We build pump, cooling and nitrogen skids, and buy in the pressure transmitter on each one. We want our own: a two-wire pressure transmitter with an LCD and a DIN plug.

1. Range 0 to 10 MPa in water, mineral oil or nitrogen; 4 to 20 mA on a 24 V DC loop, within 0.25% of full range. No other supply is available.
2. It survives 20 MPa without leaking or yielding.
3. It screws into G1/4 ports (ISO 228) against the fitter's bonded seal, with a spanner.
4. Electrical connection to EN 175301-803 form A, for cables of 4.5 to 7 mm and cores up to 1.5 mm².
5. Once the thread is tight, the fitter can turn the display, and aim the cable, at least 140° each way, the cable in steps of 10° or finer. Turning must never wind up the wiring.
6. Two keys set the reading. They click, and need 1.5 to 4 N.
7. At most 200 mm long and 280 g. Ports stand close together, so nothing but the cable may reach more than 40 mm from the thread's axis.
8. People lean on these units: 150 N sideways on the free end, and a thumb pushing 50 N on the display window.
9. IP65, -10 to 65 °C.
10. Display and plug can be replaced without opening the pressure side.
11. 20,000 a year, at a works cost of no more than 30 euros, bought parts included.

The maker is an instrument firm with moulding, rubber pressing, CNC turning and milling, stamping, sheet metal work and electronics assembly. Outside suppliers cover die and investment casting, extrusion, forging, die cutting, plating and catalogue parts.

# The design

**What the brief comes to in newtons**

At 20 MPa a 19 mm sensing cell is pushed out of its seat with π/4 × 19² × 20 = 5.7 kN. A hand with 150 N at the free end, about 160 mm from the port's seat, bends the stud with 24 Nm. Pushing on the cable gland instead, 33 mm off the axis, it twists the unit with 5 Nm. At 4 mA, a display that drops 3.3 V has 13 mW to live on.

**Everything on one axis**

The plug could leave the display's side. But its hood is 31.5 mm tall, and even on a slim body of 13 mm radius it would reach over 44 mm from the axis; the limit is 40. So port, tube, display case and plug stand in line, 175.8 mm long. Only the gland points sideways, to about 35 mm.

Both boards could share one larger case. I put the transmitter board in a steel tube instead, soldered straight to the cell's pins, so the millivolt signal needs no wires. It can then be calibrated before the tube goes on, and the display can be replaced without touching it.

**Holding 20 MPa behind a bought cell**

Making our own diaphragm and oil filling would mean a new trade, which 30 euros a unit does not pay for. I buy an oil-filled 19 × 6.5 mm cell in 316L. Welding it in would heat the oil, so it slides into a pocket in the port with an FKM O-ring, squeezed 21%. Two millimetres of full bore behind the groove keep the ring from extruding.

The port is turned from duplex steel 1.4462, which suits all three fluids. The pocket ends 0.3 mm before the groove of the outer O-ring, so the pressurised wall lies under the M24×1 thread, where about 1.9 mm remains: 20 × 9.5 / 1.9 = 100 MPa of hoop stress. I expect about 170 MPa at the worst corner, still to be tested.

A threaded lock ring, M20.5×0.5, takes the 5.7 kN. It has 3.5 mm of full thread; with half of that counted as metal, shear is 5,700 / (π × 20 × 1.75) = 52 MPa. The port's skirt, 22.6 outside and 20.6 inside at the relief, carries the same force at 84 MPa.

The hexagon is 27 across flats, which leaves a face for the 26 mm tube to screw home against.

**Two joints that turn**

The stud comes tight at any angle, so display and plug each need a swivel. Tube and plug base both end in a 27.6 mm flange. A collar on an M29×1 neck pulls each flange against the case. Both ends use the same collar, so one mould makes 40,000 a year.

A lug on each pilot meets a rib in its neck. Lug and rib are 30° and 15° wide, which leaves 180 - 22.5 = 157.5° each way, and the wires cannot be wound up.

A collar tightened with 4 Nm pulls with about 4 / (0.2 × 0.029) = 690 N. Friction from that will not reliably hold the gland's 5 Nm, so plug base and tube each have 48 V teeth that sit in notches in their neck: steps of 7.5°. The teeth stand 13.1 mm from the axis, and on their 45° flanks 5 Nm pushes the joint apart with 5 / 0.0131 = 380 N, less than the collar's pull when new; what is left of that pull once nylon and ABS have crept at 65 °C still has to be worked out. They are 0.35 mm high, and half a turn of the collar gives 0.5 mm to lift them clear. On the steel tube the teeth have to be milled, like its lug.

**A case that must let go of two threads**

A steel case with 2.5 mm walls would weigh some 145 g more than a plastic one and break the mass limit. Die-cast aluminium would come to about 270 g of the 280, too close to call, and needs machining and paint. ABS needs neither.

Two threaded necks on one moulding would call for two unscrewing slides. I part the mould on the necks' axis instead, so each half forms half of both threads, with 0.6° of draft both ways. Plain slides core the bores, so no parting line crosses an O-ring seat.

**A face that keeps water out**

The cover carries window, keys and display board. Its silicone gasket is 1.6 mm high in a gap of 1.2, a squeeze of 25%, and is shut in between the case's lip and a tongue on the cover. The four cover screws stand outside it.

The window is 1.2 mm polycarbonate over an opening of 14 × 29. Under 50 N it bends about 0.5 mm, and the LCD lies 1.6 mm below. A self-adhesive polyester overlay covers its joint.

The keys are TPE, moulded onto the cover so that they also seal it. Each hangs 0.2 mm above a 1.6 N tactile switch, in a web 1.3 wide and 0.6 thick.

**Display in the loop**

With two wires, the display sits in series. LED digits would starve on 13 mW; a transflective LCD does not, and the backlight takes what current is left. The glass is rated from -20 to 70 °C.

**The plug**

The standard fixes four blades on a 9 mm radius round an M3 screw. The wider earth blade allows one way on only. Blades are stamped brass, moulded into a glass-filled nylon base. In the hood, a core that snaps in at any quarter turn carries four bronze spring contacts and four turned terminals with 2.2 mm tunnels.

The gland's rubber ring has a 7 mm bore and is confined all round. At constant volume it closes to 4.5 mm after 0.9 of the nut's 1.4 mm travel.

**Making the rest**

Port, lock ring, tube and terminals are turned, and the tube's lug and teeth milled; blades, contacts and gland washer are stamped. Window, overlay and plug gasket are die-cut, since flat outlines need no mould. O-rings, screws, switches, LCD and cell are bought.

**Order of assembly**

1. Cell with its O-ring into the port; lock ring with thread locker.
2. Outer O-ring; transmitter board onto the pins; solder its wires; calibrate.
3. Insulating sleeve; collar onto the tube; tube onto the port.
4. O-ring and case; tighten the collar.
5. Wired plug base with its O-ring, then the second collar.
6. Window, overlay and then the wired display board into the cover, gasket round the tongue, cover onto the case.
7. Terminals with contacts into the core, core into the hood, then seal, washer and gland nut; plug on over its gasket, central screw tight.

**Check against the brief**

1. Signal within 0.25%: to be tested, after trimming each unit.
2. 20 MPa: to be tested. Port and lock ring stay below yield on paper, at 170 of 450 MPa and, in shear, 52 of 0.577 × 205 = 118 MPa; the cell's overload rating must be confirmed.
3. G1/4: met, with a 24 mm shoulder for the seal and a 27 mm hexagon.
4. Plug: met on blade layout, and the 2.2 mm tunnels take 1.5 mm² cores. Sealing on a 4.5 mm cable is to be tested.
5. Turning: met, 157.5° each way, display and cable in steps of 7.5°. The plug must be pulled off before its collar can be slackened.
6. Keys: to be tested. The web adds its own force to the switch's 1.6 N.
7. Size and mass: met, at 175.8 mm of 200, about 35 mm of 40 from the axis, and 235 g of 280.
8. Handling: to be tested. The stud's 11 mm relief sees 24,100 / 130 = 185 MPa, close to the 205 MPa yield of soft 304. A stud that cracks lets out 10 MPa beside whoever leaned on it, so the port is turned from duplex steel 1.4462, whose 450 MPa yield gives 450 / 185 = 2.4; the bar costs more and turns more slowly. The 2.4 leaves out the tightening pull and the relief's sharp corners, which have to be reckoned in before release. The case's neck sees about 17 MPa, still to be set against warm ABS with the thread's notches counted. The inner flange tips within its pilot's play, since 150 × 0.096 = 14.4 Nm beats the collar's 690 × 0.0138 = 9.5 Nm; the pilot must become longer and fit closer. With friction alone, a hard push on the gland could turn the display until its stop, so the tube's flange has milled teeth, with notches in the inner neck; that adds a milling step to every tube. The window clears the LCD on paper.
9. IP65 and temperature: to be tested.
10. Service: met. Display and plug come off with the tube and cell untouched, though the wires inside the case have to be unsoldered first.
11. Cost: not costed; parts and machine hours for 20,000 a year must first be priced against the 30 euros. The bought cell, shared collar, plastic case and die-cut films serve it; the duplex port and the tube's teeth add to it.

design.py (build123d, millimetres) builds the pieces and their assembly, and ends with product, the parts list, where each made piece names the folder of its shop programs. Its other words: bodies: what moves as one, the first standing still; joins: how the copies of a body hold; joints: a tree, each at 0 in the pose drawn; after: joints that move first; holds_by: the pair that keeps a setting, or hand, or load; stops: copies that meet at the end of a range; order: each copy with the way it comes from, and how far; show: about six seconds of the product at work; stands: false if it is held, hung or bolted down; mounted: what a wall, door or bench holds; comes_out: pulls right out; along: threaded on before the wire is fixed; yearly: how many are made in a year; spec: the ratings, loads, sizes and flows of such a product; turn: leaves its place by turning; harnesses: wires and cables with their ends, holds and runs, cut to length. Part 1 of 2:

FILE: design.py
"""Two-wire pressure transmitter, 0 to 10 MPa, 4 to 20 mA, with a loop-powered LCD and a form A plug."""
import math

from build123d import *


AXIS_Z = 16.8
DRAFT = 0.6
ON_BASE = (Align.CENTER, Align.CENTER, Align.MIN)

# Port: z = 0 is the back of the hexagon, the stud points to +z
HEX_X, HEX_TURN = 85, -5  # the flats stand where the thread comes tight
HEX_AF, HEX_D, HEX_L, HEX_BEVEL = 27, 30, 10, 0.9
SHOULDER_D, SHOULDER_Z = 24, 12
STUD_D, STUD_PITCH, TIP_Z = 13.16, 1.337, 27  # ISO 228 G1/4 A, for the fitter's bonded seal on the shoulder
RELIEF_D, RELIEF_Z, STUD_BEVEL = 11, 15.5, 1
INLET_D = 3
SPIGOT_D, SPIGOT_THREAD_L, FINE_PITCH = 24, 8, 1  # M24x1
SKIRT_D, SPIGOT_L = 22.6, 19  # the spigot's plain end holds the lock ring and centres the sleeve
RING_D, RING_CORD, RING_SEAT_D, RING_SEAT_L = 22, 1.5, 24.4, 2.2  # body O-rings, 20% squeeze
CELL_D, CELL_L, CELL_Z = 19, 6.5, -9  # the usual 19 mm cell, in an H8 pocket that ends before the body O-ring's groove
POCKET_Z = CELL_Z + CELL_L
FOIL_D, FOIL_GAP = 16, 0.5
CELL_RING_D, CELL_CORD, CELL_RING_Z, CELL_GROOVE = 16, 1.8, 4, 2.5
SEAL_LAND = 2  # full bore behind the cell's groove, which keeps the O-ring from extruding
BORE_Z = CELL_Z + CELL_RING_Z - CELL_GROOVE / 2 - SEAL_LAND
CELL_PINS = [*[(2 * k, -4) for k in range(-2, 2)], (4, 5.1)]  # bridge and case, seen from the back
LOCK_D, LOCK_PITCH, LOCK_L, LOCK_BORE = 20.5, 0.5, 4.5, 14  # M20.5x0.5, whose core clears the cell's O-ring
LOCK_RELIEF_D, LOCK_RELIEF_L, LEAD_IN = 20.6, 1, 1.7
LOCK_THREAD_Z = BORE_Z - LEAD_IN - LOCK_RELIEF_L
CROWN_D, CROWN_L, SLOT_W, SLOT_DEPTH = 19.5, 1.5, 2.5, 1.2  # the ring's plain ends: one bears on the cell, one is slotted
EDGE = 0.3

# Tube: z = 0 is the end on the hexagon
TUBE_D, TUBE_BORE, TUBE_THROAT = 26, 23.1, 20
FLANGE_D, FLANGE_T, PILOT_L = 27.6, 1.5, 4.5  # on tube and plug base; it passes the 28 core of the collars' thread
LUG_L, LUG_ANGLE, TUBE_LUG, BASE_LUG = 6, 30, 90, 45  # a lug on each pilot meets a rib in its neck, short of a full turn
RIB_D, RIB_ANGLE = 19.8, 15
TUBE_THREAD_Z, TUBE_RELIEF_D, TUBE_RELIEF_L = 8.5, 24.2, 2
ROUND_BOARD_D, BOARD_T = 22.4, 1.2
LOOP_PADS = [(2 * k, 5.6) for k in (-1, 0, 1)]
SLEEVE_D, SLEEVE_T, SLEEVE_L = 22.9, 0.1, 40  # slipped over board and spigot before the tube goes on

# Case and collars
CASE_L, CASE_W, CASE_H, CASE_R, CASE_WALL, POST_R = 38.5, 42, 32.5, 3, 2.5, 3.7
SCREW_X, SCREW_Y = CASE_L / 2 - CASE_R, CASE_W / 2 - CASE_R
CORNERS = [(i * SCREW_X, j * SCREW_Y) for i in (-1, 1) for j in (-1, 1)]
LIP, EAR_T, GASKET_T, GASKET_GAP = 0.9, 1.6, 1.6, 1.2  # silicone of 40 Shore A
GASKET_W, TONGUE_PLAY, TONGUE_T, TONGUE_H = 1.1, 0.15, 0.9, 2  # the gasket lies between the case's lip and the cover's tongue
COVER_Z = CASE_H - EAR_T
BOSS_W, BOSS_X = 29.4, 25
BOSS_CORED = 6
NECK_D, NECK_BORE = 29, 22.3  # M29x1, on which the collars are tightened with 4 Nm
TUBE_NECK_X, PLUG_NECK_X = 32.5, -27.2
FLUTE_X, FLUTE_R, FLUTE_DEPTH = 2, 2.2, 0.8
COLLAR_D, COLLAR_L, COLLAR_FLATS, COLLAR_LIP, COLLAR_TURN = 33.4, 10.4, 12, 2, 21
COLLAR_OVER = FLANGE_T + COLLAR_LIP
TUBE_FLANGE_Z = HEX_X - TUBE_NECK_X
TUBE_L = TUBE_FLANGE_Z + PILOT_L
TUBE_BORE_Z = 49
TAP_D, TAP_PILOT, TAP_CLEAR, TAP_L, BOARD_SCREW_L = 2, 1.6, 2.2, 8, 6

# Cover and display: z = 0 is the cover's underside and the board's face
COVER_H, COVER_INSET, COVER_WALL, COVER_TOP, SCALLOP_R = 6.8, 2.2, 1.5, 2.3, 3.2
WINDOW_X, WINDOW_L, WINDOW_W, WINDOW_R = -3.2, 14, 29, 1
PANE_T, PANE_LAP = 1.2, 1
OVERLAY_T, OVERLAY_INSET = 0.25, 0.4
KEY_X, KEY_Y = 10.6, 8.2
KEYS = [(KEY_X, -KEY_Y), (KEY_X, KEY_Y)]
KEY_L, KEY_W, KEY_R, KEY_H = 6, 7.6, 2.3, 0.5  # soft pads, as the shop embosses no film thin enough to press
KEY_T, KEY_WEB, KEY_RIM, KEY_PEG_D = 0.6, 1.3, 1.5, 2  # TPE of 40 Shore A
KEY_TRAVEL = 0.25
POSTS = [(7.4, -14.4), (7.4, 14.4)]
DISPLAY_PADS = [(13.6, 2.2 * k - 3.3) for k in range(4)]
LCD_X, LCD_L, LCD_W, LCD_T, LCD_PLATE, LCD_LEDGE = -4.2, 16.6, 29.6, 2.8, 1.3, 2
LCD_PINS = [(-13.7, 2 * k - 11) for k in range(12)]
DIGIT_L, DIGIT_W, DIGIT_PITCH, SEGMENT = 9.6, 4.8, 6.5, 0.9
LIGHT_T, LIGHT_PINS = 1.2, [(5.6, -1.25), (5.6, 1.25)]
SWITCH_W, SWITCH_H, SWITCH_BODY_H, BUTTON_D, SWITCH_PINS = 6, 6, 3.5, 3.5, (6.5, 4.5)

# Plug, EN 175301-803 form A: z = 0 is the hood's mouth, the cable leaves toward +y
TEETH, TOOTH = 48, 0.5  # V teeth on the flanges of base and tube, which the collars press into notches in the necks
PLUG_TURN = -360 / TEETH  # the angle to which the cable is aimed
BASE_L = COLLAR_LIP  # base and collar end flush, and both back the gasket
BASE_X = PLUG_NECK_X - FLANGE_T - BASE_L
BASE_BACK = BASE_L + FLANGE_T + PILOT_L
GATE_Y = 13.4  # a flat on the flange keeps the gate's stub off the collar's thread
BLADE_R, BLADE_T, BLADE_W, EARTH_W, BLADE_L = 9, 0.8, 4.8, 6.3, 11  # flat blades, 18 mm apart
TAIL_W, TAIL_L, TAIL_HOLE = 3.4, 13, 1.5
TAIL_HOLES = [(0, -4), (0, 1.8 - TAIL_L)]  # one keys the blade in the nylon, one takes the wire
POLES = [(0, BLADE_W), (180, BLADE_W), (90, BLADE_W), (270, EARTH_W)]  # 1, 2, 3, earth
MAT_W, MAT_T, MAT_GAP = 27.5, 2, 1.6  # nitrile of 40 Shore A, with 0.4 Nm on the central screw
HOOD_X = BASE_X - MAT_GAP
HOOD_W, HOOD_L, HOOD_WALL, RIM_W, RIM_L = 26.4, 31.5, 1.8, 28, 5
SCREW_SEAT_Z, PLUG_SCREW_L, NUT_L = 28, 35, 5
LABEL_Z, LABEL_L, LABEL_W = 7.5, 3, 8
CORE_W, CORE_T, BARB_W, BARB = 24.2, 2.4, 4, 0.35
CORE_R, ROOM_R = 6, 4  # the mouth's corners stay inside the collar's face, so the gasket is squeezed all round
CORE_GATE_Y = CORE_W / 2 - 0.6  # one edge is set back between its corners, to keep the gate's stub off the hood
ARM_R, ARM_W, FENCE_H, PILLAR_D = 8.4, 7.6, 1, 5.4
PRY_R, PRY_W, PRY_LIP, FUNNEL = 12.4, 3.6, 1.2, 0.6  # screwdriver notch, and the lead-in for the blades
SPOUT_D, SPOUT_Z, SPOUT_Y = 19, 21, 27.6
GLAND_D, GLAND_PITCH, GLAND_HEAD, GLAND_TRAVEL, GLAND_TAPPED = 15.2, 1.41, 4.5, 1.4, 9.5  # DIN 40430 Pg9
GLAND_AF, GLAND_BORE = 17, 10  # two flats for fingers or a spanner
SEAL_Y, SEAL_D, SEAL_L, CABLE_D = 14.5, 13.8, 5.5, 7  # seals once it is shut on the fitter's cable of 4.5 to 7
WASHER_D, WASHER_T, ENTRY_D = 13.4, 0.5, 7.5  # close holes on both sides keep the rubber from escaping
GLAND_Y = SEAL_Y + SEAL_L + WASHER_T
GLAND_L = SPOUT_Y + GLAND_TRAVEL - GLAND_Y
# Contact: an eye soldered under its terminal, at z = 0, and a leaf that the blade bends aside by 0.6, to press with 2.7 N
STRIP_T, STRIP_W, STRIP_BEND, EYE_D = 0.4, 5, 1.2, 3.3
PLATE_Z, PLATE_L, LEAF_L, LEAF_LEAN, LEAF_FREE, LEAD_L, LEAD_ANGLE = 15.5, 3.6, 9, 5, 3.5, 1.6, 45
# Terminal: z = 0 is its shoulder; the screw's point clamps a core of up to 1.5 mm2 on the floor of the tunnel
TERMINAL_R, TERMINAL_D, TERMINAL_H, SHANK_D, SHANK_L = 5.4, 5, 5.5, 3, 6.5
SHANK_TIGHT, KNURL_L, TUNNEL_D, TUNNEL_Z = 0.01, 3, 2.2, 1.9
CLAMP_D, CLAMP_PITCH, CLAMP_L, CLAMP_TAPPED, CLAMP_DRILLED = 2.5, 0.45, 5, 3.8, 4.6  # M2.5
DOG_D, DOG_L = 1.5, 1.25


def turned(*points):
    """A solid of revolution about z, from (diameter, z) points."""
    with BuildPart() as body:
        with BuildSketch(Plane.XZ):
            Polygon(*[(d / 2, z) for d, z in points], align=None)
        revolve(axis=Axis.Z)
    return body.part


def ring(outside, bore, length):
    with BuildPart() as body:
        Cylinder(outside / 2, length, align=ON_BASE)
        Hole(bore / 2)
    return body.part


def scalloped(inset, radius):
    """The case's outline, inset, with its corners cut back round the cover screws."""
    with BuildSketch() as outline:
        Rectangle(CASE_L - 2 * inset, CASE_W - 2 * inset)
        with GridLocations(2 * SCREW_X + 10, 2 * SCREW_Y + 10, 2, 2):
            RectangleRounded(10 + 2 * radius, 10 + 2 * radius, radius, mode=Mode.SUBTRACT)
    return outline.sketch


def inside_wall(gap):
    """The outline of the wiring room, less a gap."""
    return scalloped(CASE_WALL + gap, POST_R + gap)


def sector(outside, bore, spread, middle):
    """Part of a ring, so many degrees wide about the angle of its middle."""
    with BuildSketch() as outline:
        Circle(outside / 2)
        Circle(bore / 2, mode=Mode.SUBTRACT)
        flanks = [Vector(outside, 0).rotate(Axis.Z, middle + side * spread / 2) for side in (-1, 1)]
        Polygon((0, 0), *flanks, align=None, mode=Mode.INTERSECT)
    return outline.sketch


def teeth(length):
    """A ring of square bars on edge, half of each above z = 0."""
    with BuildPart() as bars:
        with PolarLocations(TUBE_D / 2 + 0.1, TEETH):
            Box(length, TOOTH, TOOTH, rotation=(45, 0, 0))
    return bars.part


def on_axis(x, way=1, turn=0):
    """A frame on the product's axis whose z points along +x (way 1) or -x."""
    return Pos(x, 0, AXIS_Z) * Rot(X=turn) * Rot(Y=90 * way)


def make_port():
    with BuildPart() as port:
        add(turned((0, -SPIGOT_L), (SKIRT_D - EDGE, -SPIGOT_L), (SKIRT_D, 2 * EDGE - SPIGOT_L), (SKIRT_D, -SPIGOT_THREAD_L),
                   (SPIGOT_D, (SPIGOT_D - SKIRT_D) / 2 - SPIGOT_THREAD_L), (SPIGOT_D, -RING_SEAT_L),
                   (RING_D, -RING_SEAT_L), (RING_D, 0), (HEX_AF - 0.2, 0), (HEX_D, HEX_BEVEL), (HEX_D, HEX_L - HEX_BEVEL),
                   (HEX_AF - 0.2, HEX_L), (SHOULDER_D, HEX_L), (SHOULDER_D, SHOULDER_Z), (RELIEF_D, SHOULDER_Z),
                   (RELIEF_D, RELIEF_Z), (STUD_D, RELIEF_Z + STUD_BEVEL), (STUD_D, TIP_Z - STUD_BEVEL),
                   (STUD_D - 2 * STUD_BEVEL, TIP_Z), (0, TIP_Z)))
        with BuildSketch():
            Circle(HEX_D)
            RegularPolygon(HEX_AF / 2, 6, major_radius=False, rotation=30, mode=Mode.SUBTRACT)
        extrude(amount=HEX_L, mode=Mode.SUBTRACT)
        # lock ring thread, its relief, the O-ring's lead-in, the cell's pocket and the room before the foil
        add(turned((0, -SPIGOT_L), (LOCK_D, -SPIGOT_L), (LOCK_D, LOCK_THREAD_Z), (LOCK_RELIEF_D, LOCK_THREAD_Z),
                   (LOCK_RELIEF_D, BORE_Z - LEAD_IN), (CELL_D, BORE_Z), (CELL_D, POCKET_Z), (FOIL_D, POCKET_Z),
                   (FOIL_D, POCKET_Z + FOIL_GAP), (0, POCKET_Z + FOIL_GAP)), mode=Mode.SUBTRACT)
        Hole(INLET_D / 2)
    return port.part


def make_lock_ring():
    bevel, back = (LOCK_D - CROWN_D) / 2, LOCK_L + 2 * CROWN_L
    with BuildPart() as lock:
        add(turned((0, 0), (CROWN_D, 0), (CROWN_D, CROWN_L), (LOCK_D, CROWN_L + bevel), (LOCK_D, back - CROWN_L - bevel),
                   (CROWN_D, back - CROWN_L), (CROWN_D, back), (0, back)))
        Hole(LOCK_BORE / 2)
        with Locations((0, 0, back - SLOT_DEPTH)):
            Box(LOCK_D, SLOT_W, SLOT_DEPTH, align=ON_BASE, mode=Mode.SUBTRACT)
    return lock.part


def make_tube():
    relief_end, flange_back = TUBE_THREAD_Z + TUBE_RELIEF_L, TUBE_FLANGE_Z - FLANGE_T
    with BuildPart() as tube:
        add(turned((0, 0), (TUBE_D, 0), (TUBE_D, flange_back), (FLANGE_D, flange_back), (FLANGE_D, TUBE_FLANGE_Z),
                   (RING_D, TUBE_FLANGE_Z), (RING_D, TUBE_L), (0, TUBE_L)))
        # O-ring seat, thread, relief and the room for the board
        add(turned((0, 0), (RING_SEAT_D + 0.4, 0), (RING_SEAT_D, 0.4), (RING_SEAT_D, RING_SEAT_L), (SPIGOT_D, RING_SEAT_L + 0.2),
                   (SPIGOT_D, TUBE_THREAD_Z), (TUBE_RELIEF_D, TUBE_THREAD_Z), (TUBE_RELIEF_D, relief_end),
                   (TUBE_BORE, relief_end), (TUBE_BORE, TUBE_BORE_Z), (0, TUBE_BORE_Z)), mode=Mode.SUBTRACT)
        Hole(TUBE_THROAT / 2)
        with BuildSketch(Plane.XY.offset(TUBE_L)):
            add(sector(RING_D, TUBE_THROAT, LUG_ANGLE, TUBE_LUG))
        extrude(amount=LUG_L)
        with Locations((0, 0, TUBE_FLANGE_Z)):
            add(teeth(1.2))
    return tube.part


def make_transmitter_board():
    with BuildPart() as board:
        Cylinder(ROUND_BOARD_D / 2, BOARD_T, align=ON_BASE)
        with Locations(*CELL_PINS):
            Hole(0.35)
    return board.part


def make_sleeve():
    return ring(SLEEVE_D, SLEEVE_D - 2 * SLEEVE_T, SLEEVE_L)


def make_collar():
    flat = COLLAR_D / 2 * math.cos(math.pi / COLLAR_FLATS)
    with BuildPart() as collar:
        with BuildSketch(Plane.XY.offset(COLLAR_L)):
            RegularPolygon(COLLAR_D / 2, COLLAR_FLATS, rotation=180 / COLLAR_FLATS)
        extrude(amount=-COLLAR_L, taper=DRAFT)
        chamfer(collar.edges().group_by(Axis.Z)[0], 0.5)
        with Locations((0, 0, COLLAR_L)):
            CounterBoreHole(TUBE_D / 2 + 0.1, NECK_D / 2, COLLAR_L - COLLAR_LIP)
        # sunk pad with a dimple on one flat
        with Locations((flat + 0.25, 0, 0)):
            Box(1, 3, COLLAR_L - 2, align=ON_BASE, mode=Mode.SUBTRACT)
        with Locations((flat + 1.55, 0, 5)):
            Sphere(2, mode=Mode.SUBTRACT)
    return collar.part


def boss():
    with BuildPart() as block:
        with BuildSketch(Plane.XY.offset(AXIS_Z)):
            Rectangle(BOSS_X, BOSS_W, align=(Align.MIN, Align.CENTER))
        extrude(amount=BOSS_W / 2, taper=DRAFT)
        fillet(block.edges().filter_by(Axis.X).group_by(Axis.Z)[-1], 3)
        fillet(block.faces().sort_by(Axis.X)[-1].edges().sort_by(Axis.Z)[1:], 1)
        mirror(about=Plane.XY.offset(AXIS_Z))
    return block.part


def boss_pins():
    """They core out the boss's corners, behind the collar."""
    with BuildSketch(Plane(on_axis(BOSS_X))) as pins:
        RectangleRounded(BOSS_W - 2.6, BOSS_W - 2.6, 1.8)
        Circle(NECK_D / 2 + 0.8, mode=Mode.SUBTRACT)
        fillet(pins.vertices().sort_by_distance((0, 0, 0))[:8], 0.5)
    return pins.sketch


def post_pins():
    """They core out the corner posts from the back."""
    with BuildPart() as pins:
        with GridLocations(2 * SCREW_X - 1, 2 * SCREW_Y - 1, 2, 2):
            Cone(1.7, 1.45, COVER_Z - 10, align=ON_BASE)
    return pins.part


def make_case():
    """Drafted both ways from the plane of its axis, where the mould parts to free the necks' threads."""
    swell = (CASE_H - AXIS_Z) * math.tan(math.radians(DRAFT))
    with BuildPart() as case:
        for height in (CASE_H - AXIS_Z, -AXIS_Z):
            with BuildSketch(Plane.XY.offset(AXIS_Z)):
                RectangleRounded(CASE_L + 2 * swell, CASE_W + 2 * swell, CASE_R + swell)
            extrude(amount=height, taper=DRAFT)
        fillet(case.edges().group_by(Axis.Z)[0], 1.2)
        fillet(case.edges().group_by(Axis.Z)[-1], 0.4)
        add(boss())
        extrude(boss_pins(), amount=-BOSS_CORED, taper=DRAFT, mode=Mode.SUBTRACT)
        for x, way, turn, lug in ((TUBE_NECK_X, -1, 0, TUBE_LUG), (PLUG_NECK_X, 1, PLUG_TURN, BASE_LUG)):
            end = Plane(on_axis(x, way))
            with BuildSketch(end):
                Circle(NECK_D / 2)
            extrude(amount=abs(x) - SCREW_X - 2)
            with BuildSketch(end):
                Circle(NECK_BORE / 2)
            extrude(amount=abs(x) - SCREW_X, taper=DRAFT, mode=Mode.SUBTRACT)
            with BuildSketch(end):
                Circle(RING_SEAT_D / 2)
            extrude(amount=RING_SEAT_L, mode=Mode.SUBTRACT)
            with Locations(end):
                Cone(RING_SEAT_D / 2 + 0.2, RING_SEAT_D / 2, 0.4, align=ON_BASE, mode=Mode.SUBTRACT)
            with BuildSketch(Plane(on_axis(-way * SCREW_X, -1, turn))):
                add(sector(NECK_BORE + 1, RIB_D, RIB_ANGLE, lug + 180))
            extrude(amount=way * (abs(x) - SCREW_X - PILOT_L - EDGE), taper=DRAFT)
        with Locations(on_axis(TUBE_NECK_X), on_axis(PLUG_NECK_X)):
            add(teeth(3), mode=Mode.SUBTRACT)
        # the cover's rebate, the gasket's step and the wiring room
        with BuildSketch(Plane.XY.offset(COVER_Z)):
            RectangleRounded(CASE_L - 2 * LIP, CASE_W - 2 * LIP, CASE_R - LIP)
        extrude(amount=EAR_T, mode=Mode.SUBTRACT)
        with BuildSketch(Plane.XY.offset(COVER_Z)):
            add(scalloped(LIP, CASE_R - LIP))
        extrude(amount=-GASKET_GAP, mode=Mode.SUBTRACT)
        with BuildSketch(Plane.XY.offset(COVER_Z)):
            add(scalloped(CASE_WALL, POST_R))
        extrude(amount=CASE_WALL - COVER_Z, taper=DRAFT, mode=Mode.SUBTRACT)
        with BuildSketch(Plane.XY.offset(COVER_Z)):
            with Locations(*CORNERS):
                Circle(TAP_PILOT / 2)
        extrude(amount=-TAP_L, taper=DRAFT, mode=Mode.SUBTRACT)
        add(post_pins(), mode=Mode.SUBTRACT)
        # a flute in each side, getting shallower upward
        flute_y = CASE_W / 2 + FLUTE_R - FLUTE_DEPTH
        with Locations((FLUTE_X, -flute_y), (FLUTE_X, flute_y)):
            Cone(FLUTE_R, FLUTE_R - 0.5, AXIS_Z, align=ON_BASE, mode=Mode.SUBTRACT)
    return case.part


def make_cover():
    with BuildPart() as cover:
        with BuildSketch():
            RectangleRounded(CASE_L - 2 * LIP - 0.2, CASE_W - 2 * LIP - 0.2, CASE_R - LIP - 0.1)
        extrude(amount=EAR_T)
        with BuildSketch(Plane.XY.offset(EAR_T)):
            add(scalloped(COVER_INSET, SCALLOP_R))
        extrude(amount=COVER_H - EAR_T, taper=1)
        fillet(cover.edges().group_by(Axis.Z)[-1], EDGE)
        with BuildSketch():
            add(inside_wall(TONGUE_PLAY))
            add(inside_wall(TONGUE_PLAY + TONGUE_T), mode=Mode.SUBTRACT)
        extrude(amount=-TONGUE_H)
        with BuildSketch():
            add(scalloped(COVER_INSET + COVER_WALL, POST_R + TONGUE_PLAY + TONGUE_T))
        extrude(amount=COVER_H - COVER_TOP, taper=1, mode=Mode.SUBTRACT)
        with BuildSketch():  # posts for the board, tied to the side walls
            with Locations(*[(x, y + math.copysign(0.7, y)) for x, y in POSTS]):
                RectangleRounded(4.4, 5.4, 1)
        extrude(amount=COVER_H - COVER_TOP, taper=-1)
        with Locations(*POSTS):
            Cylinder(TAP_PILOT / 2, BOARD_SCREW_L - BOARD_T + 0.6, align=ON_BASE, mode=Mode.SUBTRACT)
        with BuildSketch(Plane.XY.offset(COVER_H)):
            with Locations((WINDOW_X, 0)):
                RectangleRounded(WINDOW_L, WINDOW_W, WINDOW_R)
            with Locations(*KEYS):
                key_outline()
            with Locations((KEY_X, 0)):
                Circle(KEY_PEG_D / 2)
        extrude(amount=-COVER_TOP, mode=Mode.SUBTRACT)
        with BuildSketch(Plane.XY.offset(COVER_H)):
            with Locations((WINDOW_X, 0)):
                RectangleRounded(WINDOW_L + 2 * PANE_LAP + 0.3, WINDOW_W + 2 * PANE_LAP + 0.3, 1.6)
        extrude(amount=-PANE_T, mode=Mode.SUBTRACT)
        extrude(keypad_outline(), amount=-KEY_T, mode=Mode.SUBTRACT)
        with Locations(*CORNERS):
            Hole(TAP_CLEAR / 2)
    return cover.part


def make_cover_gasket():
    with BuildPart() as gasket:
        with BuildSketch():
            add(inside_wall(TONGUE_PLAY - GASKET_W))
            add(inside_wall(TONGUE_PLAY), mode=Mode.SUBTRACT)
        extrude(amount=GASKET_T)
    return gasket.part


def make_window():
    with BuildPart() as window:
        with BuildSketch():
            RectangleRounded(WINDOW_L + 2 * PANE_LAP, WINDOW_W + 2 * PANE_LAP, 1.5)
        extrude(amount=PANE_T)
    return window.part


def key_outline(inset=0, mode=Mode.ADD):
    return RectangleRounded(KEY_L - 2 * inset, KEY_W - 2 * inset, KEY_R - inset, mode=mode)


def keypad_outline():
    with BuildSketch(Plane((KEY_X, 0, COVER_H))) as outline:
        RectangleRounded(KEY_L + 2 * KEY_RIM, 2 * KEY_Y + KEY_W + 2 * KEY_RIM, KEY_R + KEY_RIM)
    return outline.sketch


def make_keypad():
    """Moulded onto the cover, which it seals; each key hangs 0.2 clear of its switch, in a web that the overlay leaves bare."""
    with BuildPart() as keypad:
        extrude(keypad_outline(), amount=-KEY_T)
        with BuildSketch(Plane.XY.offset(COVER_H)):
            with Locations(*KEYS):
                key_outline(KEY_WEB)
        extrude(amount=OVERLAY_T + KEY_H)
        fillet(keypad.edges().group_by(Axis.Z)[-1], EDGE)
        with BuildSketch(Plane((KEY_X, 0, COVER_H))):
            Circle(KEY_PEG_D / 2)
        extrude(amount=-COVER_TOP)
    return keypad.part


def make_overlay():
    with BuildPart() as overlay:
        with BuildSketch():
            add(scalloped(COVER_INSET + OVERLAY_INSET, SCALLOP_R + OVERLAY_INSET))
            with Locations((WINDOW_X, 0)):
                RectangleRounded(WINDOW_L, WINDOW_W, WINDOW_R, mode=Mode.SUBTRACT)
            with Locations(*KEYS):
                key_outline(mode=Mode.SUBTRACT)
        extrude(amount=OVERLAY_T)
    return overlay.part


def make_display_board():
    """The side that carries LCD and switches is z = 0; the chips face into the case."""
    with BuildPart() as board:
        extrude(inside_wall(TONGUE_PLAY + TONGUE_T + 0.2), amount=BOARD_T)
        with Locations(*POSTS):
            Hole(TAP_CLEAR / 2)
        with Locations(*LCD_PINS, *LIGHT_PINS):
            Hole(0.45)
        with Locations(*KEYS):
            with GridLocations(*SWITCH_PINS, 2, 2):
                Hole(0.5)
    return board.part


def blade_blank(width):
    with BuildSketch() as blank:
        with Locations((0, (BLADE_L - BASE_L) / 2)):
            Rectangle(width, BLADE_L + BASE_L)
        chamfer(blank.vertices().group_by(Axis.Y)[-1], 1)
        with Locations((0, -TAIL_L / 2)):
            Rectangle(TAIL_W, TAIL_L)
        with Locations(*TAIL_HOLES):
            Circle(TAIL_HOLE / 2, mode=Mode.SUBTRACT)
    return blank.sketch


def make_blade(width=BLADE_W):
    with BuildPart() as blade:
        extrude(blade_blank(width), amount=BLADE_T)
    return blade.part


def make_earth_blade():
    """Wider, so that the plug goes on one way only."""
    return make_blade(EARTH_W)


def blade_place(angle):
    return Rot(Z=angle) * Plane.YZ.offset(BLADE_R - BLADE_T / 2).location


def blade_set():
    return [blade_place(angle) * make_blade(width) for angle, width in POLES]


def make_plug_base():
    flange_back = -BASE_L - FLANGE_T
    with BuildPart() as base:
        add(turned((0, 0), (TUBE_D, 0), (TUBE_D, -BASE_L), (FLANGE_D, -BASE_L), (FLANGE_D, flange_back), (RING_D, flange_back),
                   (RING_D, flange_back - RING_SEAT_L), (RING_D - EDGE, -BASE_BACK), (0, -BASE_BACK)))
        add(turned((8, -BASE_BACK), (15.2, -BASE_BACK), (14.8, -2.4), (8.4, -2.4)), mode=Mode.SUBTRACT)
        with Locations((0, 0, flange_back)):
            add(teeth(1.2))
        with Locations((0, GATE_Y + 1, 0)):
            Box(FLANGE_D, 2, 2 * BASE_BACK, mode=Mode.SUBTRACT)
        with BuildSketch(Plane.XY.offset(-BASE_BACK)):
            add(sector(RING_D - EDGE, 16, LUG_ANGLE, BASE_LUG))
        extrude(amount=-LUG_L, taper=DRAFT)
        Hole(2, NUT_L + 1.5)
        add(blade_set(), mode=Mode.SUBTRACT)
    return base.part


def pole_slots(across):
    with BuildSketch() as slots:
        for angle, width in POLES:
            with PolarLocations(BLADE_R, 1, start_angle=angle):
                RectangleRounded(across, width + 0.5, across / 4)
    return slots.sketch


def make_plug_gasket():
    with BuildPart() as gasket:
        with BuildSketch():
            RectangleRounded(MAT_W, MAT_W, 1.5)
            Circle(1.6, mode=Mode.SUBTRACT)
            add(pole_slots(3.2), mode=Mode.SUBTRACT)
        extrude(amount=MAT_T)
    return gasket.part


def barbs(width):
    """The two beads by which the core snaps into the hood; their steep sides let go under a screwdriver."""
    with BuildPart() as beads:
        with BuildSketch(Plane.XZ):
            Polygon((CORE_W / 2, 1 - BARB), (CORE_W / 2 + BARB, 1), (CORE_W / 2 + BARB, 1.4), (CORE_W / 2, 2.2), align=None)
            mirror(about=Plane.YZ)
        extrude(amount=width / 2, both=True)
    return beads.part


def make_socket_core():
    top = SCREW_SEAT_Z - HOOD_WALL
    with BuildPart() as core:
        with BuildSketch():
            RectangleRounded(CORE_W, CORE_W, CORE_R)
        extrude(amount=CORE_T)
        # a screwdriver goes through the notch and under its lip, to lever the core out
        for radius, z in ((PRY_R, 0), (PRY_R - 2, PRY_LIP)):
            with Locations(Rot(Z=45) * Pos(radius, 0, z)):
                Box(CORE_R, PRY_W, CORE_T, align=(Align.MIN, Align.CENTER, Align.MIN), mode=Mode.SUBTRACT)
        add(barbs(BARB_W))
        with Locations((0, CORE_GATE_Y)):
            Box(CORE_W, CORE_R, CORE_T, align=(Align.CENTER, Align.MIN, Align.MIN), mode=Mode.SUBTRACT)
        # four arms, each with a fenced seat for a contact and a hole for its terminal
        with BuildSketch(Plane.XY.offset(CORE_T)):
            Rectangle(2 * ARM_R, ARM_W)
            Rectangle(ARM_W, 2 * ARM_R)
        extrude(amount=PLATE_Z + FENCE_H - CORE_T, taper=DRAFT)
        with BuildSketch(Plane.XY.offset(PLATE_Z)):
            with PolarLocations(ARM_R, 4):
                SlotCenterToCenter(2 * (ARM_R - TERMINAL_R), STRIP_W + 0.3)
        extrude(amount=FENCE_H, mode=Mode.SUBTRACT)
        for depth, draft in ((SHANK_L - KNURL_L - STRIP_T, 0), (PLATE_Z - CORE_T, DRAFT)):
            with BuildSketch(Plane.XY.offset(PLATE_Z)):
                with PolarLocations(TERMINAL_R, 4):
                    Circle((SHANK_D - SHANK_TIGHT) / 2)
            extrude(amount=-depth, taper=draft, mode=Mode.SUBTRACT)
        # the pillar carries the central screw's pull from the hood to the gasket
        with BuildSketch(Plane.XY.offset(PLATE_Z)):
            Circle(PILLAR_D / 2)
        extrude(amount=top - PLATE_Z, taper=DRAFT)
        Cone(1.85, 1.6, top, align=ON_BASE, mode=Mode.SUBTRACT)
        extrude(pole_slots(BLADE_T + 0.4), amount=CORE_T, mode=Mode.SUBTRACT)
        for angle, width in POLES:
            with BuildSketch(Plane(Rot(Z=angle) * Pos(BLADE_R) * Rot(X=90))):
                Trapezoid(BLADE_T + 0.4 + 2 * FUNNEL, CORE_T * 2 / 3, 60, align=(Align.CENTER, Align.MIN))
            extrude(amount=width / 2 + 0.25, both=True, mode=Mode.SUBTRACT)
    return core.part


def make_terminal():
    core, floor = CLAMP_D - CLAMP_PITCH, TERMINAL_H - CLAMP_DRILLED
    with BuildPart() as terminal:
        add(turned((0, -SHANK_L), (SHANK_D - 2 * EDGE, -SHANK_L), (SHANK_D, 2 * EDGE - SHANK_L), (SHANK_D, 0), (TERMINAL_D, 0),
                   (TERMINAL_D, TERMINAL_H), (core, TERMINAL_H), (core, floor), (0, floor - 0.3 * core)))
        with Locations((0, 0, TERMINAL_H)):
            Hole(CLAMP_D / 2, CLAMP_TAPPED)
        with Locations(Pos(Z=TUNNEL_Z) * Rot(X=90)):
            Hole(TUNNEL_D / 2)
    return terminal.part


def make_contact():
    with BuildPart() as contact:
        with BuildSketch(Plane.XZ):
            with BuildLine():
                run = Line((0, STRIP_T / 2), (PLATE_L, STRIP_T / 2))
                for angle, length in ((-90 - LEAF_LEAN, LEAF_L), (LEAD_ANGLE, LEAD_L)):
                    bend = JernArc(run @ 1, run % 1, STRIP_BEND + STRIP_T / 2, angle)
                    run = Line(bend @ 1, bend @ 1 + (bend % 1) * length)
            trace(line_width=STRIP_T)
        extrude(amount=STRIP_W / 2, both=True)
        Cylinder(STRIP_W / 2, STRIP_T, align=ON_BASE)
        Hole(EYE_D / 2)
    return contact.part


def spout_plane(y):
    return Plane((0, y, SPOUT_Z), x_dir=(1, 0, 0), z_dir=(0, 1, 0))


def make_hood(tapped=True):
    room = HOOD_W - 2 * HOOD_WALL
    with BuildPart() as hood:
        with BuildSketch():
            RectangleRounded(RIM_W, RIM_W, 1.4)
        extrude(amount=RIM_L + 0.8, taper=DRAFT)
        chamfer(hood.edges().group_by(Axis.Z)[-1], 0.8)
        with BuildSketch(Plane.XY.offset(RIM_L)):
            RectangleRounded(HOOD_W, HOOD_W, 2.4)
        extrude(amount=HOOD_L - RIM_L, taper=DRAFT)
        fillet(hood.edges().group_by(Axis.Z)[-1], 1.2)
        with BuildSketch(spout_plane(room / 2)):
            Circle(SPOUT_D / 2)
        extrude(amount=SPOUT_Y - room / 2, taper=DRAFT)
        with BuildSketch(Plane.XY.offset(CORE_T)):
            RectangleRounded(room, room, ROOM_R)
        extrude(amount=HOOD_L - HOOD_WALL - CORE_T, taper=DRAFT, mode=Mode.SUBTRACT)
        with BuildSketch():
            RectangleRounded(CORE_W + 0.2, CORE_W + 0.2, CORE_R)
        extrude(amount=CORE_T, mode=Mode.SUBTRACT)
        with PolarLocations(0, 2, angular_range=180):  # the core goes in at any quarter turn
            add(barbs(BARB_W + 0.4), mode=Mode.SUBTRACT)
        # the well of the central screw
        with Locations((0, 0, SCREW_SEAT_Z - HOOD_WALL)):
            Cone(5.2, 5.6, HOOD_L - SCREW_SEAT_Z, align=ON_BASE)
        with Locations((0, 0, HOOD_L)):
            CounterBoreHole(1.6, 3.8, HOOD_L - SCREW_SEAT_Z)
        # cable entry, seal seat and gland thread
        for d, y in ((ENTRY_D, room / 2 - 1), (SEAL_D, SEAL_Y), (GLAND_D if tapped else SEAL_D, SPOUT_Y - GLAND_TAPPED)):
            with BuildSketch(spout_plane(y)):
                Circle(d / 2)
            extrude(amount=SPOUT_Y, mode=Mode.SUBTRACT)
        with BuildSketch(Plane.YZ.offset(HOOD_W / 2 - 0.4)):  # sunk field for the rating
            with Locations((0, LABEL_Z)):
                Rectangle(LABEL_W, LABEL_L)
        extrude(amount=1, mode=Mode.SUBTRACT)
    return hood.part


def make_gland_nut():
    with BuildPart() as nut:
        with BuildSketch(Plane.XY.offset(GLAND_L)):
            Circle(SPOUT_D / 2 - 0.1)
            Rectangle(SPOUT_D, GLAND_AF, mode=Mode.INTERSECT)
        extrude(amount=GLAND_HEAD, taper=1)
        fillet(nut.edges().group_by(Axis.Z)[-1], 0.8)
        Cylinder(GLAND_D / 2, GLAND_L, align=ON_BASE)
        with BuildSketch():
            Circle(GLAND_BORE / 2)
        extrude(amount=GLAND_L + GLAND_HEAD, taper=-1, mode=Mode.SUBTRACT)
        with BuildSketch(Plane.XY.offset(GLAND_L + GLAND_HEAD)):  # cored face
            Circle(GLAND_AF / 2 - 1.8)
        extrude(amount=-3, taper=20, mode=Mode.SUBTRACT)
    return nut.part


def make_gland_seal():
    return ring(SEAL_D, CABLE_D, SEAL_L)


def make_gland_washer():
    return ring(WASHER_D, ENTRY_D, WASHER_T)


# Bought parts


def make_cell():
    """The back is z = 0 and the foil faces +z."""
    with BuildPart() as cell:
        Cylinder(CELL_D / 2 - 0.025, CELL_L, align=ON_BASE)
        chamfer(cell.edges().filter_by(GeomType.CIRCLE), EDGE)
        with Locations((0, 0, CELL_RING_Z - CELL_GROOVE / 2)):
            add(ring(CELL_D, CELL_RING_D + 0.15, CELL_GROOVE), mode=Mode.SUBTRACT)
        with Locations((0, 0, CELL_L)):
            Hole(FOIL_D / 2, 0.4)
        with BuildSketch():
            with Locations(*[(-x, y) for x, y in CELL_PINS]):
                Circle(0.25)
        extrude(amount=-(SPIGOT_L + CELL_Z + BOARD_T + 1))
    return cell.part


def make_o_ring(bore, cord):
    with BuildPart() as o_ring:
        Torus((bore + cord) / 2, cord / 2)
    return o_ring.part


def make_screw(d, length, head_d, head_h, point):
    with BuildPart() as screw:
        Cylinder(head_d / 2, head_h, align=ON_BASE)
        fillet(screw.edges().group_by(Axis.Z)[-1], head_h / 2)
        add(turned((0, 0), (d, 0), (d, point - length), (d - point, -length), (0, -length)))
        with BuildSketch(Plane.XY.offset(head_h)):
            Rectangle(0.6 * head_d, d / 4)
            Rectangle(d / 4, 0.6 * head_d)
        extrude(amount=-0.6 * head_h, mode=Mode.SUBTRACT)
    return screw.part


def make_terminal_screw():
    """The dog point ends at z = 0."""
    with BuildPart() as screw:
        add(turned((0, 0), (DOG_D, 0), (DOG_D, DOG_L), (CLAMP_D, DOG_L), (CLAMP_D, CLAMP_L), (0, CLAMP_L)))
        with Locations((0, 0, CLAMP_L)):
            Box(CLAMP_D, 0.4, 1.6, mode=Mode.SUBTRACT)
    return screw.part


def make_insert(d, length):
    return turned((d, 0), (d + 1, 0), (d + 1, -length), (d, -length))


def make_lcd():
    with BuildPart() as glass:
        with Locations((LCD_X, 0)):
            Box(LCD_L, LCD_W, LCD_PLATE, align=ON_BASE)
        with Locations((LCD_X + LCD_LEDGE / 2, 0)):
            Box(LCD_L - LCD_LEDGE, LCD_W, LCD_T, align=ON_BASE)
    return glass.part


def make_lcd_pins():
    with BuildPart() as pins:
        with Locations(*LCD_PINS):
            with Locations((1.2, 0, LCD_PLATE / 2)):
                Box(2.7, 0.6, LCD_PLATE + 0.6)
            with Locations((0, 0, -2)):
                Box(0.3, 0.6, 4)
        add(make_lcd(), mode=Mode.SUBTRACT)
    return pins.part


def make_lcd_digits():
    with BuildPart() as digits:
        with BuildSketch(Plane((WINDOW_X - 1, 0, LCD_T))):
            with GridLocations(0, DIGIT_PITCH, 1, 4):
                with GridLocations(DIGIT_L - SEGMENT, 0, 2, 1):
                    SlotOverall(DIGIT_W - 2 * SEGMENT, SEGMENT, rotation=90)
                with GridLocations(DIGIT_L / 2 - 0.3, DIGIT_W - SEGMENT, 2, 2):
                    SlotOverall(DIGIT_L / 2 - 0.7, SEGMENT)
            with Locations(((DIGIT_L - SEGMENT) / 2, -DIGIT_PITCH)):
                Circle(SEGMENT / 2)
        extrude(amount=0.05)
    return digits.part


def make_backlight():
    with BuildPart() as light:
        with BuildSketch():
            with Locations((WINDOW_X, 0)):
                Rectangle(WINDOW_L, LCD_W)
            with Locations((LIGHT_PINS[0][0] - 1, 0)):
                Rectangle(4, 6)
        extrude(amount=LIGHT_T)
        with BuildSketch():
            with Locations(*LIGHT_PINS):
                Rectangle(0.5, 0.5)
        extrude(amount=-BOARD_T - 1)
    return light.part


def make_switch():
    with BuildPart() as switch:
        Box(SWITCH_W, SWITCH_W, SWITCH_BODY_H, align=ON_BASE)
        with Locations((0, 0, SWITCH_BODY_H)):
            Hole(BUTTON_D / 2 + 0.1, 0.8 + KEY_TRAVEL)
        with BuildSketch(Plane.XY.offset(1)):
            with GridLocations(0, SWITCH_PINS[1], 1, 2):
                Rectangle(SWITCH_PINS[0] + 0.3, 0.7)
        extrude(amount=0.3)
        with BuildSketch(Plane.XY.offset(1)):
            with GridLocations(*SWITCH_PINS, 2, 2):
                Rectangle(0.3, 0.7)
        extrude(amount=-4.5)
    return switch.part


def make_switch_button():
    with BuildPart() as button:
        with BuildSketch(Plane.XY.offset(SWITCH_H)):
            Circle(BUTTON_D / 2)
        extrude(amount=SWITCH_BODY_H - 0.8 - SWITCH_H)
    return button.part

PORT = on_axis(HEX_X, 1, HEX_TURN)
TUBE = on_axis(HEX_X, -1)
CELL = on_axis(HEX_X + CELL_Z)
COVER = Pos(Z=COVER_Z)
BASE = on_axis(BASE_X, -1, PLUG_TURN)
HOOD = on_axis(HOOD_X, -1, PLUG_TURN)

if __name__ == "__main__":
    body_ring, collar, blade, contact = make_o_ring(RING_D, RING_CORD), make_collar(), make_blade(), make_contact()
    switch, button = make_switch(), make_switch_button()
    cover_screw, board_screw = (make_screw(TAP_D, length, 3.8, 1.6, 1.6) for length in (TAP_L, BOARD_SCREW_L))
    terminal, terminal_screw = make_terminal(), make_terminal_screw()
    terminals = [HOOD * Rot(Z=angle) * Pos(TERMINAL_R, 0, PLATE_Z) for angle, _ in POLES]
    assembly = Compound(children=[
        PORT * make_port(),  # Port-1
        CELL * make_cell(),  # Sensing cell-1
        CELL * Pos(Z=CELL_RING_Z) * make_o_ring(CELL_RING_D, CELL_CORD),  # Cell O-ring-1
        TUBE * Pos(Z=-CELL_Z) * make_lock_ring(),  # Lock ring-1
        TUBE * Pos(Z=SPIGOT_L) * make_transmitter_board(),  # Transmitter board-1
        TUBE * Pos(Z=TUBE_BORE_Z - SLEEVE_L - EDGE) * make_sleeve(),  # Insulating sleeve-1
        TUBE * make_tube(),  # Tube-1
        TUBE * Pos(Z=RING_SEAT_L / 2) * body_ring,  # Body O-ring-1
        on_axis(TUBE_NECK_X - RING_SEAT_L / 2) * body_ring,  # Body O-ring-2
        on_axis(PLUG_NECK_X + RING_SEAT_L / 2) * body_ring,  # Body O-ring-3
        on_axis(TUBE_NECK_X + COLLAR_OVER, -1, COLLAR_TURN) * collar,  # Collar-1
        on_axis(PLUG_NECK_X - COLLAR_OVER, 1, COLLAR_TURN) * collar,  # Collar-2
        Location() * make_case(),  # Case-1
        COVER * Pos(Z=-GASKET_GAP) * make_cover_gasket(),  # Cover gasket-1
        COVER * make_cover(),  # Cover-1
        *[Pos(x, y, CASE_H) * cover_screw for x, y in CORNERS],  # Cover screw
        COVER * Pos(WINDOW_X, 0, COVER_H - PANE_T) * make_window(),  # Window-1
        COVER * make_keypad(),  # Keypad-1
        COVER * Pos(Z=COVER_H) * make_overlay(),  # Overlay-1
        COVER * Rot(X=180) * make_display_board(),  # Display board-1
        *[COVER * Pos(x, y, -BOARD_T) * Rot(X=180) * board_screw for x, y in POSTS],  # Board screw
        COVER * make_backlight(),  # Backlight-1
        COVER * Pos(Z=LIGHT_T) * make_lcd(),  # LCD-1
        COVER * Pos(Z=LIGHT_T) * make_lcd_pins(),  # LCD pins-1
        COVER * Pos(Z=LIGHT_T) * make_lcd_digits(),  # LCD digits-1
        *[COVER * Pos(x, y) * switch for x, y in KEYS],  # Switch
        *[COVER * Pos(x, y) * button for x, y in KEYS],  # Switch button
        BASE * make_plug_base(),  # Plug base-1
        *[BASE * blade_place(angle) * blade for angle, _ in POLES[:3]],  # Blade
        BASE * blade_place(POLES[3][0]) * make_earth_blade(),  # Earth blade-1
        BASE * make_insert(3, NUT_L),  # Base nut-1
        BASE * make_plug_gasket(),  # Plug gasket-1
        HOOD * make_socket_core(),  # Socket core-1
        *[place * contact for place in terminals],  # Contact
        *[place * Pos(Z=STRIP_T) * terminal for place in terminals],  # Terminal
        *[place * Pos(Z=STRIP_T + TUNNEL_Z - TUNNEL_D / 2) * terminal_screw for place in terminals],  # Terminal screw
        HOOD * make_hood(),  # Hood-1
        HOOD * spout_plane(SEAL_Y).location * make_gland_seal(),  # Gland seal-1
        HOOD * spout_plane(SEAL_Y + SEAL_L).location * make_gland_washer(),  # Gland washer-1
        HOOD * spout_plane(GLAND_Y).location * make_gland_nut(),  # Gland nut-1
        HOOD * Pos(Z=SCREW_SEAT_Z) * ring(7, 3.2, WASHER_T),  # Sealing washer-1
        HOOD * Pos(Z=SCREW_SEAT_Z + WASHER_T) * make_screw(3, PLUG_SCREW_L, 5.6, 2.4, 0.4),  # Central screw-1
    ])


def thread(male, d, pitch, start, end):
    """A thread between two points, or two heights on the piece's z axis."""
    start, end = (p if isinstance(p, list) else [0, 0, p] for p in (start, end))
    return {"male": male, "d": d, "pitch": pitch, "from": start, "to": end}


def made(folder, material, finish, **more):
    return {"folder": folder, "material": material, "finish": finish, **more}


def copies(name, count):
    return [f"{name}-{k + 1}" for k in range(count)]


def put(names, way, travel):
    return {"put": [names] if isinstance(names, str) else names, "from": way, "travel": travel}


def tail_end(copy, pole):
    at = BASE * blade_place(POLES[pole][0]) * Pos(0, -TAIL_L, BLADE_T / 2)
    return {"on": copy, "by": "solder", "at": list(at.position), "out": RIGHT}


LEFT, RIGHT, UP, DOWN = [-1, 0, 0], [1, 0, 0], [0, 0, 1], [0, 0, -1]
UNPLUGGED, UNSCREWED, SLACK, COLLAR_OFF = 14, 30 * 360, 180, 7 * 360
SWING, LIFT = 180 - (LUG_ANGLE + RIB_ANGLE) / 2, FINE_PITCH * SLACK / 360
PLUG_OFF = {"unscrew": UNSCREWED, "unplug": UNPLUGGED}
GLAND_SHUT, GLAND_OFF = (round(360 * travel / GLAND_PITCH) for travel in (-GLAND_TRAVEL, GLAND_L - GLAND_TRAVEL))
CABLE_WAY = list(Plane(HOOD).y_dir)
STEEL, BLACK = "stainless steel 304", "black plastic"
LCD_UNIT = "segment LCD glass 4 digits, 12 pins at 2, 29.6 x 16.6, transflective, 3.3 V, -20 to 70 C"  # glass and backlight are ordered to size
SWITCH_UNIT = "tactile switch 6 x 6 x 6, through-hole, 1.6 N"

product = {
    "name": "LCD pressure transmitter with DIN plug",
    "yearly": 20000,
    "pieces": {
        "Port": made("port", "stainless steel 1.4462", "stainless steel", threads=[  # duplex, for the stud's sake
            thread(True, STUD_D, STUD_PITCH, RELIEF_Z, TIP_Z), thread(True, SPIGOT_D, FINE_PITCH, -SPIGOT_THREAD_L, -RING_SEAT_L),
            thread(False, LOCK_D, LOCK_PITCH, -SPIGOT_L, LOCK_THREAD_Z)]),
        "Lock ring": made("lock_ring", STEEL, "stainless steel", threads=[thread(True, LOCK_D, LOCK_PITCH, CROWN_L, CROWN_L + LOCK_L)]),
        "Tube": made("tube", STEEL, "polished stainless steel", threads=[thread(False, SPIGOT_D, FINE_PITCH, RING_SEAT_L, TUBE_THREAD_Z)]),
        "Transmitter board": made("transmitter_board", "FR4", "green plastic"),
        "Insulating sleeve": made("sleeve", "PET", "white plastic"),
        "Collar": made("collar", "PA6-GF30", BLACK, threads=[thread(False, NECK_D, FINE_PITCH, COLLAR_LIP, COLLAR_L)]),
        "Case": made("case", "ABS", BLACK, threads=[
            thread(True, NECK_D, FINE_PITCH, [BOSS_X, 0, AXIS_Z], [TUBE_NECK_X, 0, AXIS_Z]),
            thread(True, NECK_D, FINE_PITCH, [-CASE_L / 2, 0, AXIS_Z], [PLUG_NECK_X, 0, AXIS_Z])]),
        "Cover": made("cover", "ABS", BLACK),
        "Cover gasket": made("cover_gasket", "silicone", "grey rubber"),
        "Window": made("window", "PC", "clear"),
        "Overlay": made("overlay", "PET", "#c8141e plastic"),
        "Keypad": made("keypad", "TPE", "black rubber"),
        "Display board": made("display_board", "FR4", "green plastic"),
        "Plug base": made("plug_base", "PA6-GF30", BLACK),
        "Blade": made("blade", "brass C260", "tin"),
        "Earth blade": made("earth_blade", "brass C260", "tin"),
        "Plug gasket": made("plug_gasket", "rubber NBR", "black rubber"),
        "Socket core": made("socket_core", "PA6-GF30", BLACK),
        "Contact": made("contact", "phosphor bronze", "tin", flexible=True),
        "Terminal": made("terminal", "brass C360", "tin", threads=[thread(False, CLAMP_D, CLAMP_PITCH, TERMINAL_H - CLAMP_TAPPED, TERMINAL_H)]),
        "Hood": made("hood", "PA6", BLACK, threads=[
            thread(False, GLAND_D, GLAND_PITCH, [0, SPOUT_Y - GLAND_TAPPED, SPOUT_Z], [0, SPOUT_Y, SPOUT_Z])]),
        "Gland seal": made("gland_seal", "rubber NBR", "black rubber"),
        "Gland washer": made("gland_washer", STEEL, "stainless steel"),
        "Gland nut": made("gland_nut", "PA6", BLACK, threads=[thread(True, GLAND_D, GLAND_PITCH, 0, GLAND_L)]),
        "Sensing cell": {"bought": "oil-filled piezoresistive pressure sensor 19 x 6.5, 10 MPa sealed gauge, 4 kohm bridge, 100 mV at 1.5 mA",
                         "material": "stainless steel 316L", "finish": "stainless steel", "grams": 10},
        "Cell O-ring": {"bought": "ORING 16x1.8", "material": "rubber FKM"},
        "Body O-ring": {"bought": "ORING 22x1.5", "material": "rubber NBR"},
        "Cover screw": {"bought": "TAPPING 2x8", "material": STEEL, "finish": "stainless steel"},
        "Board screw": {"bought": "TAPPING 2x6"},
        "Backlight": {"bought": "white LED backlight panel 29.6 x 14 x 1.2, 3 V 20 mA", "material": "acrylic", "finish": "white plastic", "grams": 1},
        "LCD": {"bought": LCD_UNIT, "material": "glass", "finish": "#c4d6cc plastic", "grams": 3.2},
        "LCD pins": {"bought": LCD_UNIT, "material": "tinned bronze", "finish": "tin", "grams": 0.3},
        "LCD digits": {"bought": LCD_UNIT, "material": "polariser film", "finish": "#4a5890 plastic", "grams": 0.004},
        "Switch": {"bought": SWITCH_UNIT, "material": "PA6", "finish": BLACK, "grams": 0.25},
        "Switch button": {"bought": SWITCH_UNIT, "material": "acetal (POM)", "finish": "grey plastic", "grams": 0.06},
        "Base nut": {"bought": "INSERT M3x5"},
        "Terminal screw": {"bought": "slotted set screw with dog point ISO 7435 M2.5x5", "material": "steel", "finish": "zinc steel",
                           "grams": 0.13, "threads": [thread(True, CLAMP_D, CLAMP_PITCH, CLAMP_L, DOG_L)]},
        "Sealing washer": {"bought": "NYLON M3", "material": "PA6", "finish": "white plastic"},
        "Central screw": {"bought": "ISO7045 M3x35", "material": STEEL, "finish": "stainless steel"},
    },
    "bodies": {
        "stem": [],
        "display": ["Case-1", "Cover gasket-1", "Cover-1", *copies("Cover screw", 4), "Window-1", "Keypad-1", "Overlay-1", "Display board-1",
                    *copies("Board screw", 2), "Backlight-1", "LCD-1", "LCD pins-1", "LCD digits-1", *copies("Switch", 2)],
        "inner collar": ["Collar-1"],
        "outer collar": ["Collar-2"],
        "up button": ["Switch button-1"],
        "down button": ["Switch button-2"],
        "base": ["Plug base-1", *copies("Blade", 3), "Earth blade-1", "Base nut-1", "Body O-ring-3"],
        "plug": ["Hood-1", "Socket core-1", *copies("Terminal", 4), *copies("Contact", 4), *copies("Terminal screw", 4),
                 "Gland seal-1", "Plug gasket-1"],
        "gland": ["Gland nut-1", "Gland washer-1"],
        "screw": ["Central screw-1", "Sealing washer-1"],
    },
    "joins": [
        *[[name, "Port-1", "glue"] for name in ("Lock ring-1", "Tube-1")],  # thread locker
        ["Transmitter board-1", "Sensing cell-1", "solder"],
        ["Transmitter board-1", "Port-1", "glue"],  # steadied by silicone
        *[[name, "LCD-1", "glue"] for name in ("LCD digits-1", "LCD pins-1")],  # bonded by the glass's maker
        ["LCD-1", "Backlight-1", "glue"],  # a frame of tape, so that a knock does not bend the pins
        ["Window-1", "Cover-1", "glue"],
        *[["Overlay-1", name, "glue"] for name in ("Cover-1", "Window-1")],  # self-adhesive
        ["Keypad-1", "Cover-1", "overmould"],
        *[[name, "Display board-1", "solder"] for name in ("LCD pins-1", "Backlight-1", "Switch-1", "Switch-2")],
        *[["Plug base-1", name, "overmould"] for name in (*copies("Blade", 3), "Earth blade-1")],
        # the knurled nut and terminals are melted in with a hot tip
        ["Base nut-1", "Plug base-1", "press"],
        *[[name, "Socket core-1", "press"] for name in copies("Terminal", 4)],
        *[[*pair, "solder"] for pair in zip(copies("Contact", 4), copies("Terminal", 4))],
        ["Socket core-1", "Hood-1", "snap"],  # while unplugged; in use the central screw clamps the core
    ],
    "joints": [
        # display and plug turn while their collars are slack, once the teeth are lifted out of their notches
        {"name": "swivel", "type": "turn-slide", "on": "stem", "moves": "display", "at": [TUBE_NECK_X, 0, AXIS_Z], "axis": LEFT,
         "range": {"slide": [0, LIFT], "turn": [-SWING, SWING]}, "after": {"slacken inner": SLACK, "swivel.slide": LIFT},
         "holds_by": ["Collar-1", "Tube-1"]},
        {"name": "slacken inner", "type": "screw", "on": "display", "moves": "inner collar", "at": [TUBE_NECK_X, 0, AXIS_Z], "axis": RIGHT,
         "pitch": FINE_PITCH, "range": [0, COLLAR_OFF], "comes_out": True},
        {"name": "aim", "type": "turn-slide", "on": "display", "moves": "base", "at": [PLUG_NECK_X, 0, AXIS_Z], "axis": LEFT,
         "range": {"slide": [0, LIFT], "turn": [-SWING, SWING]}, "after": {**PLUG_OFF, "slacken outer": SLACK, "aim.slide": LIFT},
         "holds_by": ["Collar-2", "Plug base-1"]},
        {"name": "slacken outer", "type": "screw", "on": "display", "moves": "outer collar", "at": [PLUG_NECK_X, 0, AXIS_Z], "axis": LEFT,
         "pitch": FINE_PITCH, "range": [0, COLLAR_OFF], "comes_out": True, "after": PLUG_OFF},
        *[{"name": name, "type": "slide", "on": "display", "moves": f"{name} button", "at": [x, y, COVER_Z + SWITCH_H],
           "axis": DOWN, "range": [0, KEY_TRAVEL]} for name, (x, y) in zip(("up", "down"), KEYS)],
        {"name": "unplug", "type": "slide", "on": "base", "moves": "plug", "at": [HOOD_X, 0, AXIS_Z], "axis": LEFT,
         "range": [0, UNPLUGGED], "comes_out": True, "after": {"unscrew": UNSCREWED}},
        {"name": "unscrew", "type": "screw", "on": "base", "moves": "screw", "at": [BASE_X, 0, AXIS_Z], "axis": LEFT,
         "pitch": 0.5, "range": [0, UNSCREWED], "comes_out": True},
        {"name": "grip", "type": "screw", "on": "plug", "moves": "gland", "at": [HOOD_X - SPOUT_Z, 0, AXIS_Z], "axis": CABLE_WAY,
         "pitch": GLAND_PITCH, "range": [GLAND_SHUT, GLAND_OFF], "comes_out": True},
    ],
    "stops": [{"joint": "grip", "at": GLAND_SHUT, "between": ["Gland nut-1", "Hood-1"]},
              *[{"joint": joint, "at": at, "between": [lug, "Case-1"]}
                for joint, lug in (("swivel.turn", "Tube-1"), ("aim.turn", "Plug base-1")) for at in (-SWING, SWING)],
              *[{"joint": "swivel.slide", "at": at, "between": ["Tube-1", other]} for at, other in ((0, "Case-1"), (LIFT, "Collar-1"))],
              *[{"joint": "aim.slide", "at": at, "between": ["Plug base-1", other]} for at, other in ((0, "Case-1"), (LIFT, "Collar-2"))]],
